**Hand-over: 96-well tissue culture plate with lid**

I visited a cell-assay laboratory that grows and screens cells in small samples. It needs a sterile, single-use, flat-bottomed plate with a lid, at 2,000,000 sets a year.

**Must fit their equipment (ANSI/SLAS 1 to 4)**
- Foot 127.76 x 85.48 mm, within 0.25 at the corners and 0.5 along the sides. Flange 6.1 mm high and at least 1.27 wide.
- Plate height 14.35 mm, within 0.25.
- 8 rows of 12 wells at 9 mm pitch. A1 is 14.38 mm from the left edge and 11.24 from the back.
- Top outline 122.5 to 124.5 x 80.5 to 82.3 mm, for their sealing films.
- The reader drawer passes 19 mm with the lid on.

**Use**
- Samples are 0.1 to 0.2 ml. Each well needs 0.3 ml to the brim and 0.25 cm² of flat floor.
- Cells are viewed from below and lit from above. Well undersides must stay 1 mm or more off the bench.
- Sets spend days in a humid 37 °C CO2 incubator. Gas must reach every well, drying must be slow, and condensate must not carry one sample into another.
- The lid must seat one way round only, and come free within 10 mm of lift at under 0.5 N.
- Ten filled sets are stacked. Open plates are also stacked for short spells.
- Filled, lidded sets are spun at 1,000 g in carriers that support only the foot.
- Staff wear wet gloves.
- An empty set may weigh 70 g at most.

**Environment:** −20 to 50 °C, gamma sterilised at up to 25 kGy, outside wiped with 70% ethanol. No autoclave.

**Maker:** a clean-room plastics moulder. Its tools open in a straight line, without slides, and nobody trims parts by hand.

## Design

## What the stack and the spin ask for

A filled set weighs about 62 g + 96 x 0.2 g = 81 g. Ten weigh 0.81 kg x 9.81 = 7.9 N, so I take 10 N as the stack load. At 1,000 g one set presses on its foot with 0.081 x 9.81 x 1,000 = 795 N. The spin therefore sizes the plate's structure, and the stack only sets where the sets touch.

The lid has opposing jobs. It must let gas through and slow drying, and it must come off at under 0.5 N yet stay centred.

## Options weighed

| Question | Option | At the brief's limits | Result |
|---|---|---|---|
| How wells are joined | Separate tubes hung from a 1.8 mm deck | Midway between wells, 9 x 1.8³/12 = 4.4 mm⁴ per pitch | Too flexible in the spin |
| | Webs and a common base | One web alone, 0.9 x 10³/12 = 75 mm⁴ | Chosen |
| How the lid is held | Press fit at ten points | A 10 mm strip of 1.2 mm skirt, 7.5 long, has 3EI/L³ = 33 N/mm. With 0.02 mm interference and friction 0.3, pull-off is about 2 N | Fails 0.5 N |
| | Loose, by weight | 0.0185 x 9.81 = 0.18 N | Chosen |
| Where the lid rests | On the well rims | Closes the wells | No gas exchange |
| | On pads at the outer rim | Leaves 0.4 mm over every well | Chosen |
| Material | Polycarbonate | 62 x 1.20/1.05 = 71 g | Over the 70 g allowed |
| | Polypropylene | Hazy | Poor for microscopy |
| | Medical polystyrene | 62 g, clear, can be plasma-treated for cells | Chosen |

## Fitting a well and its ring into 9 mm

The floor is 6.5 mm across with a 0.15 edge radius, which leaves about 6.2 mm flat, or 0.30 cm². The bore opens to 6.9 at the mouth over 11 mm of depth. That gives about 1° of draft and 0.39 ml.

The well's rim is 7.9 mm outside, so its wall is 0.5 at the top. On the lid, each well has a ring with an 8.6 mm bore, and neighbouring rings share a wall 0.4 thick at the ceiling. The 9 mm pitch is then used up: 7.9 + 2 x 0.35 + 0.4.

The well floor is 1 mm thick and its underside stands 2.35 mm above the bench.

## Carrying 96 wells from the foot

Webs 0.9 mm thick at the top and about 1.3 at the bottom join neighbouring wells, and the outermost are 1.4 throughout. They stand on a 1 mm common base. The 77 pockets between wells open upward, which takes out thick lumps that would sink.

A 1.8 mm deck links this block to a 1.2 mm outer wall. At 1.5 mm I estimate 27 MPa under it at 1,000 g, and polystyrene begins to craze at 25. The load and its reach hardly change with the thickness, so the bending stress falls with its square: 27 x (1.5/1.8)² = 19 MPa. The outer wells thicken toward the deck and blend into its underside at R1.2, because the spin load turns the corner there. Ten gussets stand in the hollow between wall and wells. They taper from 1.2 to 0.7 mm, thinner than the deck, and stop short of the wells.

The well rims stand 1 mm above the deck, so liquid spilled on a rim runs to the deck or a pocket before it reaches another well.

The foot wall is 1.5 mm. Grip ribs at 0.8 mm pitch are sunk into both long sides. Their crests lie 0.02 below the face and their roots 0.12, which leaves 1.38 mm of wall. Roots 0.35 deep would grip better, but with the draft they narrow the foot to 84.57 at its top, under the 84.98 allowed.

## A lid that breathes but does not drip across

Ten pads, 0.4 mm high, rest on the plate's outer rim directly over the gussets. Gas enters under the skirt, crosses the rim between pads, dips under the rings and rises to the wells. The rings are 0.7 mm high and reach 0.3 below the well rims, so no straight path joins two wells. A drop on a ring hangs outside the rim of its well.

The skirt has 0.53 mm of room a side. A leg on each pad takes the play down to 0.21. At full shift and twist a corner ring moves about 0.37 mm, against 0.38 of room. A ramp below each leg, about 14° off upright, lets the lid sink by its weight.

Plate and lid both have their A1 corner cut at 45°. Turned half round, the lid's cut corner lands on a full corner of the plate and stays about 7.5 mm high.

## Stacking with and without lids

A 1 mm ridge on the lid enters the foot of the next plate with 0.3 mm of play a side. The foot stands on the ledge outside the ridge. Load passes through ledge, pads, rim and outer wall, and never through a well floor. The pads touch about 8 mm² of flat rim, so 10 N gives 1.2 MPa.

The gusset toes end 1.3 mm above the foot's edge, which clears the ridge by 0.3. On an open plate these toes land on the rim below. They reach 4.5 mm in from the foot's face. At full sideways play the rim lies at most 4.19 in, so they cannot slip off it. The upper wells then clear the lower rims by 1.05 mm.

## Two mouldings, no trimming by hand

At an estimated 12 s a shot, 2,000,000 plates take about 6,700 machine hours from one cavity, which suits injection moulding.

| Piece | Material | Process | What it asks of the shape |
|---|---|---|---|
| Plate | PS medical, clear | Injection moulding, hot tip and small tab at the right end of the foot. The take-out robot cuts the tab with a hot blade | Draft on all walls. A gate flat 6 wide and 0.2 deep keeps a stub of up to 0.2 inside the footprint. At 0.4 deep the foot would be 127.15 long there, under the 127.26 allowed |
| Lid | PS medical, clear | Injection moulding, one hot tip in the centre | 2° on the skirt. A 0.4 dimple keeps the gate mark below the panel, with a swelling beneath to hold 1.2 mm of wall |

No parts are bought in.

## From tool to sleeve

1. Mould both pieces, remove them by robot and inspect them.
2. Plasma-treat the open plate so that cells attach.
3. Match the cut corners and lower the lid onto its pads.
4. Stack, seal in sleeves and irradiate.

## Check against the brief

| Target | Verdict |
|---|---|
| Foot outline | Missed in the end grip grooves, not yet shown elsewhere. Corners: 127.76 x 85.48 at the bottom, 127.55 x 85.27 at the top of the foot after draft, where 127.51 x 85.23 is allowed. Sides: at the top, 85.03 in the grip grooves and 127.35 at the gate flat, where 84.98 and 127.26 are allowed. As little as 0.04 is left for moulding scatter, so the foot must be drawn about 0.1 larger and checked against the moulder's scatter. The end grip grooves run 0.1 into the standard's 12.7 mm corner zone, where their 85.03 is under the 85.23 allowed, and must stop short of it |
| Flange | Met: 6.1 high, at least 1.71 wide, at the grip grooves |
| Plate height; well grid | Met: 14.35; 9 mm pitch, A1 at 14.38 and 11.24 |
| Top outline | Met: 123.6 x 81.6 at the shoulder, 123.0 x 81.0 at the top |
| 19 mm with lid | Met: 16.85 |
| 0.3 ml; 0.25 cm² flat | Met: 0.39; 0.30 |
| 1 mm under wells | Met: 2.35 |
| Clear view and light | To be tested, on clear polystyrene from polished tools |
| Gas, drying, condensate | To be tested |
| Lid one way round; 10 mm; 0.5 N | Met: cut corner; free after 7.5 mm; 0.18 N |
| Ten sets; open plates stacked | Met: 1.2 MPa at the pads, where polystyrene bears some 80 in compression; toes stay on the rim |
| 1,000 g on the foot | To be tested: I estimate 19 MPa under the deck, and crazing begins at 25 |
| Grip in wet gloves | To be tested, as the ribs are only 0.1 deep |
| 70 g | Met: 62 g |
| Temperature, gamma, ethanol wipe | Suited to polystyrene; to be tested on moulded sets. Sterility needs a dose validation within the 25 kGy |
| 2,000,000 a year, no slides or hand trimming | Met by straight-pull tools and robot cutting, with 6,700 of a year's 8,760 hours on the plate's tool if the estimated 12 s holds |

Weak spots:
- At 1,000 g I estimate 19 MPa under the deck, and polystyrene begins to craze at 25 to 30. Before release the stress must be worked out with the blend's notch effect and the lid resting on the wells. Faster spins need a carrier that bears under the wells.
- In a spin the lid panel sags through its 0.4 mm gap and rests on the well rims, which shuts the vents until the rotor stops. The buyer must say whether the cells can bear that.
- The ring clearance is nominal, so moulding scatter may let a corner ring touch its rim at full twist. The lid's legs must thicken to cut the play, by an amount set from that scatter.
- The skirt reaches 7.5 mm down the plate, so this lid will not seat on a plate with the taller 7.62 mm flange. The brief asks only for 6.1.
- Sinks may show in the outer wells at deck level, deeper than a 1.5 mm deck would leave, but above the 5.8 mm depth of a 0.2 ml sample. The moulder must work out their depth.
- Nothing latches the lid, so a tipped set opens. I must ask the buyer whether it needs a catch.

design.py (build123d, millimetres) builds the pieces and their assembly, and ends with product, the parts list, where each made piece names the folder of its shop programs. Its other words: bodies: what moves as one, the first standing still; joints: a tree, each at 0 in the pose drawn; after: joints that move first; loose: taken away before the rest moves; stops: copies that meet at the end of a range; order: each copy with the way it comes from, and how far; show: about six seconds of the product at work; carries: the load of its use; yearly: how many are made in a year; spec: the ratings, loads, sizes and flows of such a product; turn: leaves its place by turning.

FILE: design.py
"""96-well flat-bottomed tissue culture plate with a loose, vented lid: two mouldings in clear polystyrene."""
from math import degrees, radians, sqrt, tan

from build123d import *


WALL = 1.2
WALL_DRAFT = 2
FINE_DRAFT = 1
EDGE_R = 0.3
ROOT_R, LID_ROOT_R = 0.4, 0.8  # in the corners of the frame and the skirt, where a drop starts cracks
LEAST_CORNER_R = 1.0

# Foot: SBS plate, ANSI/SLAS 1 to 3, medium flange
FOOT_L, FOOT_W, FOOT_R = 127.76, 85.48, 3.18
FOOT_WALL = 1.5  # keeps a full wall behind the grip ribs
FLANGE_H = 6.1
PLATE_H = 14.35
GRIP_RIBS, GRIP_PITCH = 128, 0.8  # the far side has the same band
GRIP_CREST, GRIP_ROOT = 0.02, 0.12  # below the face of the foot; with the draft, still within 0.5 across both sides
GATE_FLAT_W, GATE_FLAT_DEPTH = 6, 0.2  # in the right end, keeps the gate's stub inside the footprint

# Upper wall, at the shoulder: SBS top
BODY_L, BODY_W, BODY_R = 123.6, 81.6, 1.8
BODY_CUT = 5.7  # the corner at A1, which keys the lid
RIM_W, RIM_H, RIM_DRAFT = 1.0, 1.0, 15  # height and slope
DECK_Z = PLATE_H - RIM_H
DECK_T = 1.8  # carries the wells in a centrifuge

# Wells: ANSI/SLAS 4, A1 at 14.38 from the left edge and 11.24 from the back; each holds 0.39 ml, on 0.33 cm2 with its edge radius
COLUMNS, ROWS, PITCH = 12, 8, 9
MOUTH_D, FLOOR_D = 6.9, 6.5
WELL_DEPTH = 11
WELL_OD, WELL_TOP_D = 8.1, 7.9  # each rim narrows from the deck up, to nest in its ring of the lid
HANGER_D, HANGER_R = 8.8, 1.2  # the outer wells carry the rest: they thicken toward the deck and blend into its underside
FLOOR_R = 0.15
FLOOR_T = 1.0
WEB_T = 0.9  # between neighbouring wells
FLOOR_Z = PLATE_H - WELL_DEPTH

# Ten stations round the edge, each with a gusset in the plate and a spacer rib in the lid
SIDE_STATIONS, END_STATIONS = (-36, 0, 36), (-27, 27)
GUSSET_SIDE, GUSSET_END = 6.5, 8.5  # reach from the foot's face, under the deck
GUSSET_T, GUSSET_TOE_T = 1.2, 0.7  # taper
GUSSET_TOE, GUSSET_Z = 4.5, 1.3  # the toe clears the ridge of a lid below, and spans the rim of an open plate below

LID_L, LID_W, LID_H, LID_R = 127, 85, 10, 3
LID_CUT = 6.7
SKIRT_H = 9  # to the stacking ledge
CEILING_Z = 7.9
PANEL_Z = CEILING_Z + WALL
STACK_PLAY = 0.3  # a side, between the stacking ridge and the foot of the next plate
RIDGE_L, RIDGE_W = FOOT_L - 2 * (FOOT_WALL + STACK_PLAY), FOOT_W - 2 * (FOOT_WALL + STACK_PLAY)
RIDGE_R, RIDGE_CUT, RIDGE_T = 1.8, 5.8, 1.0
RIDGE_LEAD = 0.5  # the round edge that leads the next plate's foot over the ridge
RING_ID, RING_OD = 8.6, 9.4
RING_H, RING_DRAFT = 0.7, 5  # each ring reaches down past its well's rim, so vapour has no straight way out
PAD_REACH, PAD_W = 3.4, 1.2
VENT_GAP = 0.4  # height of the pads, which hold the ceiling clear of the wells
GUIDE_H, GUIDE_T = 3, 0.3  # the leg of each rib that centres the rings on the rims
GUIDE_LEAD = 2  # the ramp under each leg, steep enough for the lid to sink by its weight
DIMPLE_D, DIMPLE_H = 2.8, 0.4  # keeps the gate mark below the panel
SEAT_Z = PLATE_H + VENT_GAP - CEILING_Z  # the skirt's edge when the lid is on

PARK_AT = Vector(37.8, 39.5, 9.1)
PARK_YAW, PARK_PITCH, PARK_ROLL = -16.2, -9.2, 2.2
LIFT = 20
GRIP_Z = 6  # where fingers pinch the skirt

PLATE_GRAMS, LID_GRAMS = 43.4, 18.5
LID_WEIGHT, SET_WEIGHT = LID_GRAMS / 100, (PLATE_GRAMS + LID_GRAMS) / 100  # newtons


def lean(height, angle):
    """How far a drafted face moves in over this height."""
    return height * tan(radians(angle))


def outline(length, width, radius, cut=0, inset=0):
    """A round-cornered rectangle, with its A1 corner cut off, drawn in all round by inset."""
    with BuildSketch() as sketch:
        Rectangle(length - 2 * inset, width - 2 * inset)
        if cut:
            chamfer(sketch.vertices().group_by(Axis.X)[0].sort_by(Axis.Y)[-1], cut - (2 - sqrt(2)) * inset)
        fillet(sketch.vertices(), max(radius - inset, LEAST_CORNER_R))
    return sketch.sketch


def wells(z):
    """The axis of every well, at height z."""
    return Locations([Pos(Z=z) * place for place in GridLocations(PITCH, PITCH, COLUMNS, ROWS).local_locations])


def outer_wells(z):
    """The axes of the wells in the first and last row and column, at height z."""
    grid = GridLocations(PITCH, PITCH, COLUMNS, ROWS).local_locations
    return Locations([Pos(Z=z) * place for i, place in enumerate(grid) if i // ROWS in (0, COLUMNS - 1) or i % ROWS in (0, ROWS - 1)])


def stations(length, width):
    """The stations on the long sides and on the ends of a rectangle; each one's y axis points outward."""
    sides = [Rot(Z=turn) * Pos(x, width / 2) for turn in (0, 180) for x in SIDE_STATIONS]
    ends = [Rot(Z=turn) * Pos(y, length / 2) for turn in (90, 270) for y in END_STATIONS]
    return sides, ends


def gusset(reach):
    with BuildPart() as rib:
        with BuildSketch(Plane.XY.offset(GUSSET_Z)):
            SlotOverall(GUSSET_TOE, GUSSET_TOE_T, rotation=90, align=(Align.MAX, Align.CENTER))
        with BuildSketch(Plane.XY.offset(DECK_Z - DECK_T)):
            SlotOverall(reach, GUSSET_T, rotation=90, align=(Align.MAX, Align.CENTER))
        loft(ruled=True)
    return rib.part


def blended_cone(root_d, tip_d, height, radius):
    """A well's outside that blends into the deck at z = 0, and stands up or hangs down from it by height."""
    with BuildPart() as cone:
        with BuildSketch(Plane.XZ) as half:
            Polygon((0, -height / 10), (root_d / 2 + 2 * radius, 0), (root_d / 2, 0), (tip_d / 2, height), (0, height), align=None)
            fillet(half.vertices().sort_by(Axis.X)[-2], radius)
        revolve()
    return cone.part


def underside():
    """The hollow under the plate: all but the gussets, the wells and their common base."""
    ceiling, base = DECK_Z - DECK_T, FLOOR_Z - FLOOR_T
    drop = ceiling - base
    with BuildPart() as hollow:
        extrude(outline(FOOT_L, FOOT_W, FOOT_R, inset=FOOT_WALL), FLANGE_H - WALL, taper=FINE_DRAFT)
        fillet(hollow.edges().group_by(Axis.Z)[-1], ROOT_R)
        extrude(outline(BODY_L, BODY_W, BODY_R, BODY_CUT, WALL - lean(FLANGE_H, WALL_DRAFT)), ceiling, taper=WALL_DRAFT)
        fillet(hollow.edges().group_by(Axis.Z)[-1], ROOT_R)
        with BuildSketch(-Plane.XY.offset(ceiling)):
            Rectangle((COLUMNS - 1) * PITCH + 2 * WEB_T, (ROWS - 1) * PITCH + 2 * WEB_T)
        extrude(amount=drop, taper=FINE_DRAFT, mode=Mode.SUBTRACT)
        with outer_wells(ceiling):
            add(blended_cone(HANGER_D, HANGER_D - 2 * lean(drop, WALL_DRAFT), -drop, HANGER_R), mode=Mode.SUBTRACT)
        sides, ends = stations(FOOT_L, FOOT_W)
        with Locations(sides):
            add(gusset(GUSSET_SIDE), mode=Mode.SUBTRACT)
        with Locations(ends):
            add(gusset(GUSSET_END), mode=Mode.SUBTRACT)
    return hollow.part


def chimney():
    """The outside of one well, from the level of its floor, z = 0, up to its rim."""
    deck = WELL_DEPTH - RIM_H
    with BuildPart() as well:
        with BuildSketch(Plane.XZ):
            Polygon((0, 0), (WELL_OD / 2 + lean(deck, FINE_DRAFT), 0), (WELL_OD / 2, deck),
                    (WELL_TOP_D / 2, WELL_DEPTH), (0, WELL_DEPTH), align=None)
        revolve()
    return well.part


def relief():
    """The room round the wells, open from above: the sunk deck, and a pocket between each four wells."""
    with BuildPart() as room:
        inset = lean(PLATE_H - FLANGE_H, WALL_DRAFT) + RIM_W
        with BuildSketch(Plane.XY.offset(PLATE_H)):
            add(outline(BODY_L, BODY_W, BODY_R, BODY_CUT, inset))
        extrude(amount=-RIM_H, taper=RIM_DRAFT)
        fillet(room.edges().group_by(Axis.Z)[0], EDGE_R)
        with outer_wells(DECK_Z):
            add(blended_cone(WELL_OD, WELL_TOP_D, RIM_H, EDGE_R), mode=Mode.SUBTRACT)
        with BuildSketch(-Plane.XY.offset(PLATE_H)):
            with GridLocations(PITCH, PITCH, COLUMNS - 1, ROWS - 1):
                Rectangle(PITCH - WEB_T, PITCH - WEB_T)
        extrude(amount=WELL_DEPTH, taper=FINE_DRAFT)
        with wells(FLOOR_Z):
            add(chimney(), mode=Mode.SUBTRACT)
    return room.part


def bore():
    """The inside of one well, tapered down to a flat floor at z = 0."""
    with BuildPart() as well:
        Cone(FLOOR_D / 2, MOUTH_D / 2, WELL_DEPTH, align=(Align.CENTER, Align.CENTER, Align.MIN))
        fillet(well.edges().sort_by(Axis.Z)[0], FLOOR_R)
    return well.part


def make_plate():
    with BuildPart() as plate:
        # Foot and upper wall
        extrude(outline(FOOT_L, FOOT_W, FOOT_R), FLANGE_H, taper=FINE_DRAFT)
        fillet(plate.edges().group_by(Axis.Z)[-1], EDGE_R)
        with BuildSketch(Plane.XY.offset(FLANGE_H)):
            add(outline(BODY_L, BODY_W, BODY_R, BODY_CUT))
        extrude(amount=PLATE_H - FLANGE_H, taper=WALL_DRAFT)
        fillet(plate.edges().group_by(Axis.Z)[-1], EDGE_R)
        # Grip ribs, sunk into both long sides of the foot
        half = GRIP_RIBS * GRIP_PITCH / 2
        ribs = [(i * GRIP_PITCH / 2 - half, FOOT_W / 2 - (GRIP_CREST if i % 2 else GRIP_ROOT)) for i in range(2 * GRIP_RIBS + 1)]
        with BuildSketch():
            Polygon(*ribs, (half + WALL, FOOT_W / 2 + WALL), (-half - WALL, FOOT_W / 2 + WALL), align=None)
        band = extrude(amount=FLANGE_H + EDGE_R, dir=(0, -lean(1, FINE_DRAFT), 1), mode=Mode.PRIVATE)
        add([band, band.rotate(Axis.Z, 180)], mode=Mode.SUBTRACT)
        # Gate flat, sunk into the right end of the foot between two ramps
        with BuildSketch(Pos(FOOT_L / 2 - GATE_FLAT_DEPTH, 0)):
            Polygon((0, GATE_FLAT_W / 2), (0, -GATE_FLAT_W / 2), (WALL, -GATE_FLAT_W), (WALL, GATE_FLAT_W), align=None)
        extrude(amount=FLANGE_H + EDGE_R, dir=(-lean(1, FINE_DRAFT), 0, 1), mode=Mode.SUBTRACT)
        add(underside(), mode=Mode.SUBTRACT)
        add(relief(), mode=Mode.SUBTRACT)
        with wells(FLOOR_Z):
            add(bore(), mode=Mode.SUBTRACT)
    return plate.part


def spacer_rib():
    """An L between ceiling and skirt: the pad rests on the plate's rim, the leg centres the skirt."""
    skirt = -WALL - lean(CEILING_Z, WALL_DRAFT)
    pad_z, leg_z = CEILING_Z - VENT_GAP, CEILING_Z - GUIDE_H
    with BuildPart() as rib:
        with BuildSketch(Plane.YZ):
            Polygon((-WALL, CEILING_Z), (-PAD_REACH, CEILING_Z), (-PAD_REACH + lean(VENT_GAP, RIM_DRAFT), pad_z),
                    (skirt - GUIDE_T, pad_z), (skirt - GUIDE_T + lean(pad_z - leg_z, WALL_DRAFT), leg_z), (-WALL, leg_z - GUIDE_LEAD), align=None)
        extrude(amount=PAD_W / 2, both=True)
        draft(rib.faces().filter_by(Axis.X), -Plane.XY.offset(CEILING_Z), WALL_DRAFT)
    return rib.part


def make_lid():
    with BuildPart() as lid:
        # Skirt, with the ledge on which the next plate of a stack stands
        extrude(outline(LID_L, LID_W, LID_R, LID_CUT), SKIRT_H, taper=WALL_DRAFT)
        fillet(lid.edges().group_by(Axis.Z)[-1], EDGE_R / 2)
        # Stacking ridge round the sunk panel
        with BuildSketch(Plane.XY.offset(SKIRT_H)):
            add(outline(RIDGE_L, RIDGE_W, RIDGE_R, RIDGE_CUT))
        extrude(amount=LID_H - SKIRT_H, taper=WALL_DRAFT)
        fillet(lid.edges().group_by(Axis.Z)[-1], RIDGE_LEAD)
        with BuildSketch(Plane.XY.offset(LID_H)):
            add(outline(RIDGE_L, RIDGE_W, RIDGE_R, RIDGE_CUT, RIDGE_T))
        extrude(amount=PANEL_Z - LID_H, taper=RIM_DRAFT, mode=Mode.SUBTRACT)
        # The hollow that goes over the plate
        extrude(outline(LID_L, LID_W, LID_R, LID_CUT, WALL), CEILING_Z, taper=WALL_DRAFT, mode=Mode.SUBTRACT)
        fillet(lid.edges().filter_by_position(Axis.Z, CEILING_Z - 0.01, CEILING_Z + 0.01), LID_ROOT_R)
        # Condensation rings, one round each well's rim
        slope = lean(RING_H, RING_DRAFT)
        with wells(CEILING_Z - RING_H / 2):
            Cone(RING_OD / 2 - slope, RING_OD / 2, RING_H)
            Cone(RING_ID / 2 + slope, RING_ID / 2, RING_H, mode=Mode.SUBTRACT)
        # Spacer ribs: gas passes between them
        with Locations(*stations(LID_L, LID_W)):
            add(spacer_rib())
        # Gate dimple, with a swelling beneath it that keeps the wall even
        with Locations((0, 0, PANEL_Z - DIMPLE_H / 2)):
            Cone(DIMPLE_D / 2 - DIMPLE_H, DIMPLE_D / 2, DIMPLE_H, mode=Mode.SUBTRACT)
        with Locations((0, 0, CEILING_Z - DIMPLE_H / 2)):
            Cone(DIMPLE_D / 2 - DIMPLE_H, DIMPLE_D / 2, DIMPLE_H)
    return lid.part


parked = Pos(PARK_AT) * Rot(Z=PARK_YAW) * Rot(X=PARK_PITCH) * Rot(Y=PARK_ROLL)

swing = parked.inverse().wrapped.Transformation().GetRotation()
SWING, SWING_AXIS = degrees(swing.GetRotationAngle()), Vector(swing.X(), swing.Y(), swing.Z()).normalized()
way = Vector(0, 0, SEAT_Z) - PARK_AT
SEATED = way.dot(SWING_AXIS) / SWING_AXIS.Z
chord = way - Vector(0, 0, SEATED)
SWING_AT = PARK_AT + chord / 2 + SWING_AXIS.cross(chord) / (2 * lean(1, SWING / 2))

lid_grip = (parked * Pos(LID_L / 2 - lean(GRIP_Z, WALL_DRAFT), 0, GRIP_Z)).position
foot_grip = [0, -FOOT_W / 2, FLANGE_H / 2]

if __name__ == "__main__":
    assembly = Compound(children=[
        Location() * make_plate(),  # Plate-1
        parked * make_lid(),  # Lid-1
    ])

product = {
    "name": "96-well tissue culture plate with lid",
    "yearly": 2000000,
    "pieces": {
        # The wells are plasma-treated and the set is gamma-sterilised after moulding; neither step is listed
        "Plate": {"folder": "plate", "material": "PS medical", "finish": "clear"},
        "Lid": {"folder": "lid", "material": "PS medical", "finish": "clear"},
    },
    "bodies": {"plate": ["Plate-1"], "lid": ["Lid-1"]},
    # The lid has no pivot or guide: the hand carries it freely, and it drops to the seat only at full swing
    "joints": [{"name": "lid", "type": "turn-slide", "on": "plate", "moves": "lid", "loose": True,
                "at": SWING_AT, "axis": [0, 0, 1], "about": SWING_AXIS,
                "range": {"slide": [SEATED, LIFT], "turn": [0, SWING]}, "after": {"lid.slide": LIFT, "lid.turn": SWING}}],
    "stops": [{"joint": "lid.slide", "at": SEATED, "between": ["Lid-1", "Plate-1"]}],  # the ten pads on the rim
    "order": [{"put": ["Plate-1"]}, {"put": ["Lid-1"], "from": [0, 0, 1], "travel": LIFT}],
    "show": [
        {"move": {"lid.slide": LIFT}, "seconds": 0.7},
        {"move": {"lid.turn": SWING}, "seconds": 1},
        {"move": {"lid.slide": SEATED}, "seconds": 1.2},
        {"move": {"lid.slide": SEATED}, "seconds": 0.8},
        {"move": {"lid.slide": LIFT}, "seconds": 1},
        {"move": {"lid.turn": 0}, "seconds": 1},
        {"move": {"lid.slide": 0}, "seconds": 0.7},
    ],
    # A stack of ten filled sets, which bears on the lid's ledge and through its pads on the plate's rim
    "carries": [{"on": ["Lid-1"], "newtons": 10}, {"on": ["Plate-1"], "newtons": 10}],
    "spec": {
        "mates": [["Plate-1", "SBS plate"], ["Plate-1", "wells 96"], ["Plate-1", "SBS top"], ["Lid-1", "SBS lid"]],
        # Samples touch only the wells, condensate the lid, and 70% ethanol only wipes the outside
        "wetted": ["Plate-1", "Lid-1"], "meets": ["water", "ethanol"], "range_c": [-20, 50], "grams": PLATE_GRAMS + LID_GRAMS,
        "rcf": 1000,  # lid on and 0.2 ml a well, standing on the foot alone; faster spins need a carrier that bears under the wells
        "acts": [
            {"act": "plate grip", "mate": "gripper fingers", "grip": "Plate-1", "at": foot_grip,
             "by": ["squeeze of the fingers on the grip ribs"], "curve": [[0, 0], [0.5, 8]], "source": "estimated"},
            {"act": "lift off the stack", "mate": "SBS lid", "grip": "Plate-1", "at": foot_grip,
             "by": ["weight"], "curve": [[0, SET_WEIGHT], [3, SET_WEIGHT]], "source": "worked"},
            {"act": "plate in nest", "mate": "SBS nest", "grip": "Plate-1", "at": foot_grip,
             "by": ["the nest's spring rubbing on the foot"], "curve": [[0, -SET_WEIGHT], [2, 3], [5, 1]], "source": "estimated"},
            {"act": "plate lid off", "joint": "lid.slide", "from": SEATED, "to": LIFT, "grip": "Lid-1", "at": lid_grip, "hold": "Plate-1",
             "by": [["Lid-1", "Plate-1"]], "curve": [[SEATED, LID_WEIGHT], [LIFT, LID_WEIGHT]], "source": "worked"},
            {"act": "lift the lid aside", "mate": "bench", "grip": "Lid-1", "at": lid_grip, "hold": "Plate-1",
             "by": ["weight"], "curve": [[0, LID_WEIGHT], [LIFT, LID_WEIGHT]], "source": "worked"},
            {"act": "steady the plate while a tip enters a well", "mate": "tip 200", "grip": "Plate-1", "at": foot_grip,
             "by": ["the tip rubbing on the well's wall"], "curve": [[0, 0], [1, 0.2], [WELL_DEPTH, 0.2]], "source": "estimated"},
            {"act": "plate lid on", "joint": "lid.slide", "from": LIFT, "to": SEATED, "grip": "Lid-1", "at": lid_grip, "hold": "Plate-1",
             "by": [["Lid-1", "Plate-1"]], "curve": [[LIFT, -LID_WEIGHT], [SEATED, -LID_WEIGHT]], "source": "worked"},
        ],
    },
}
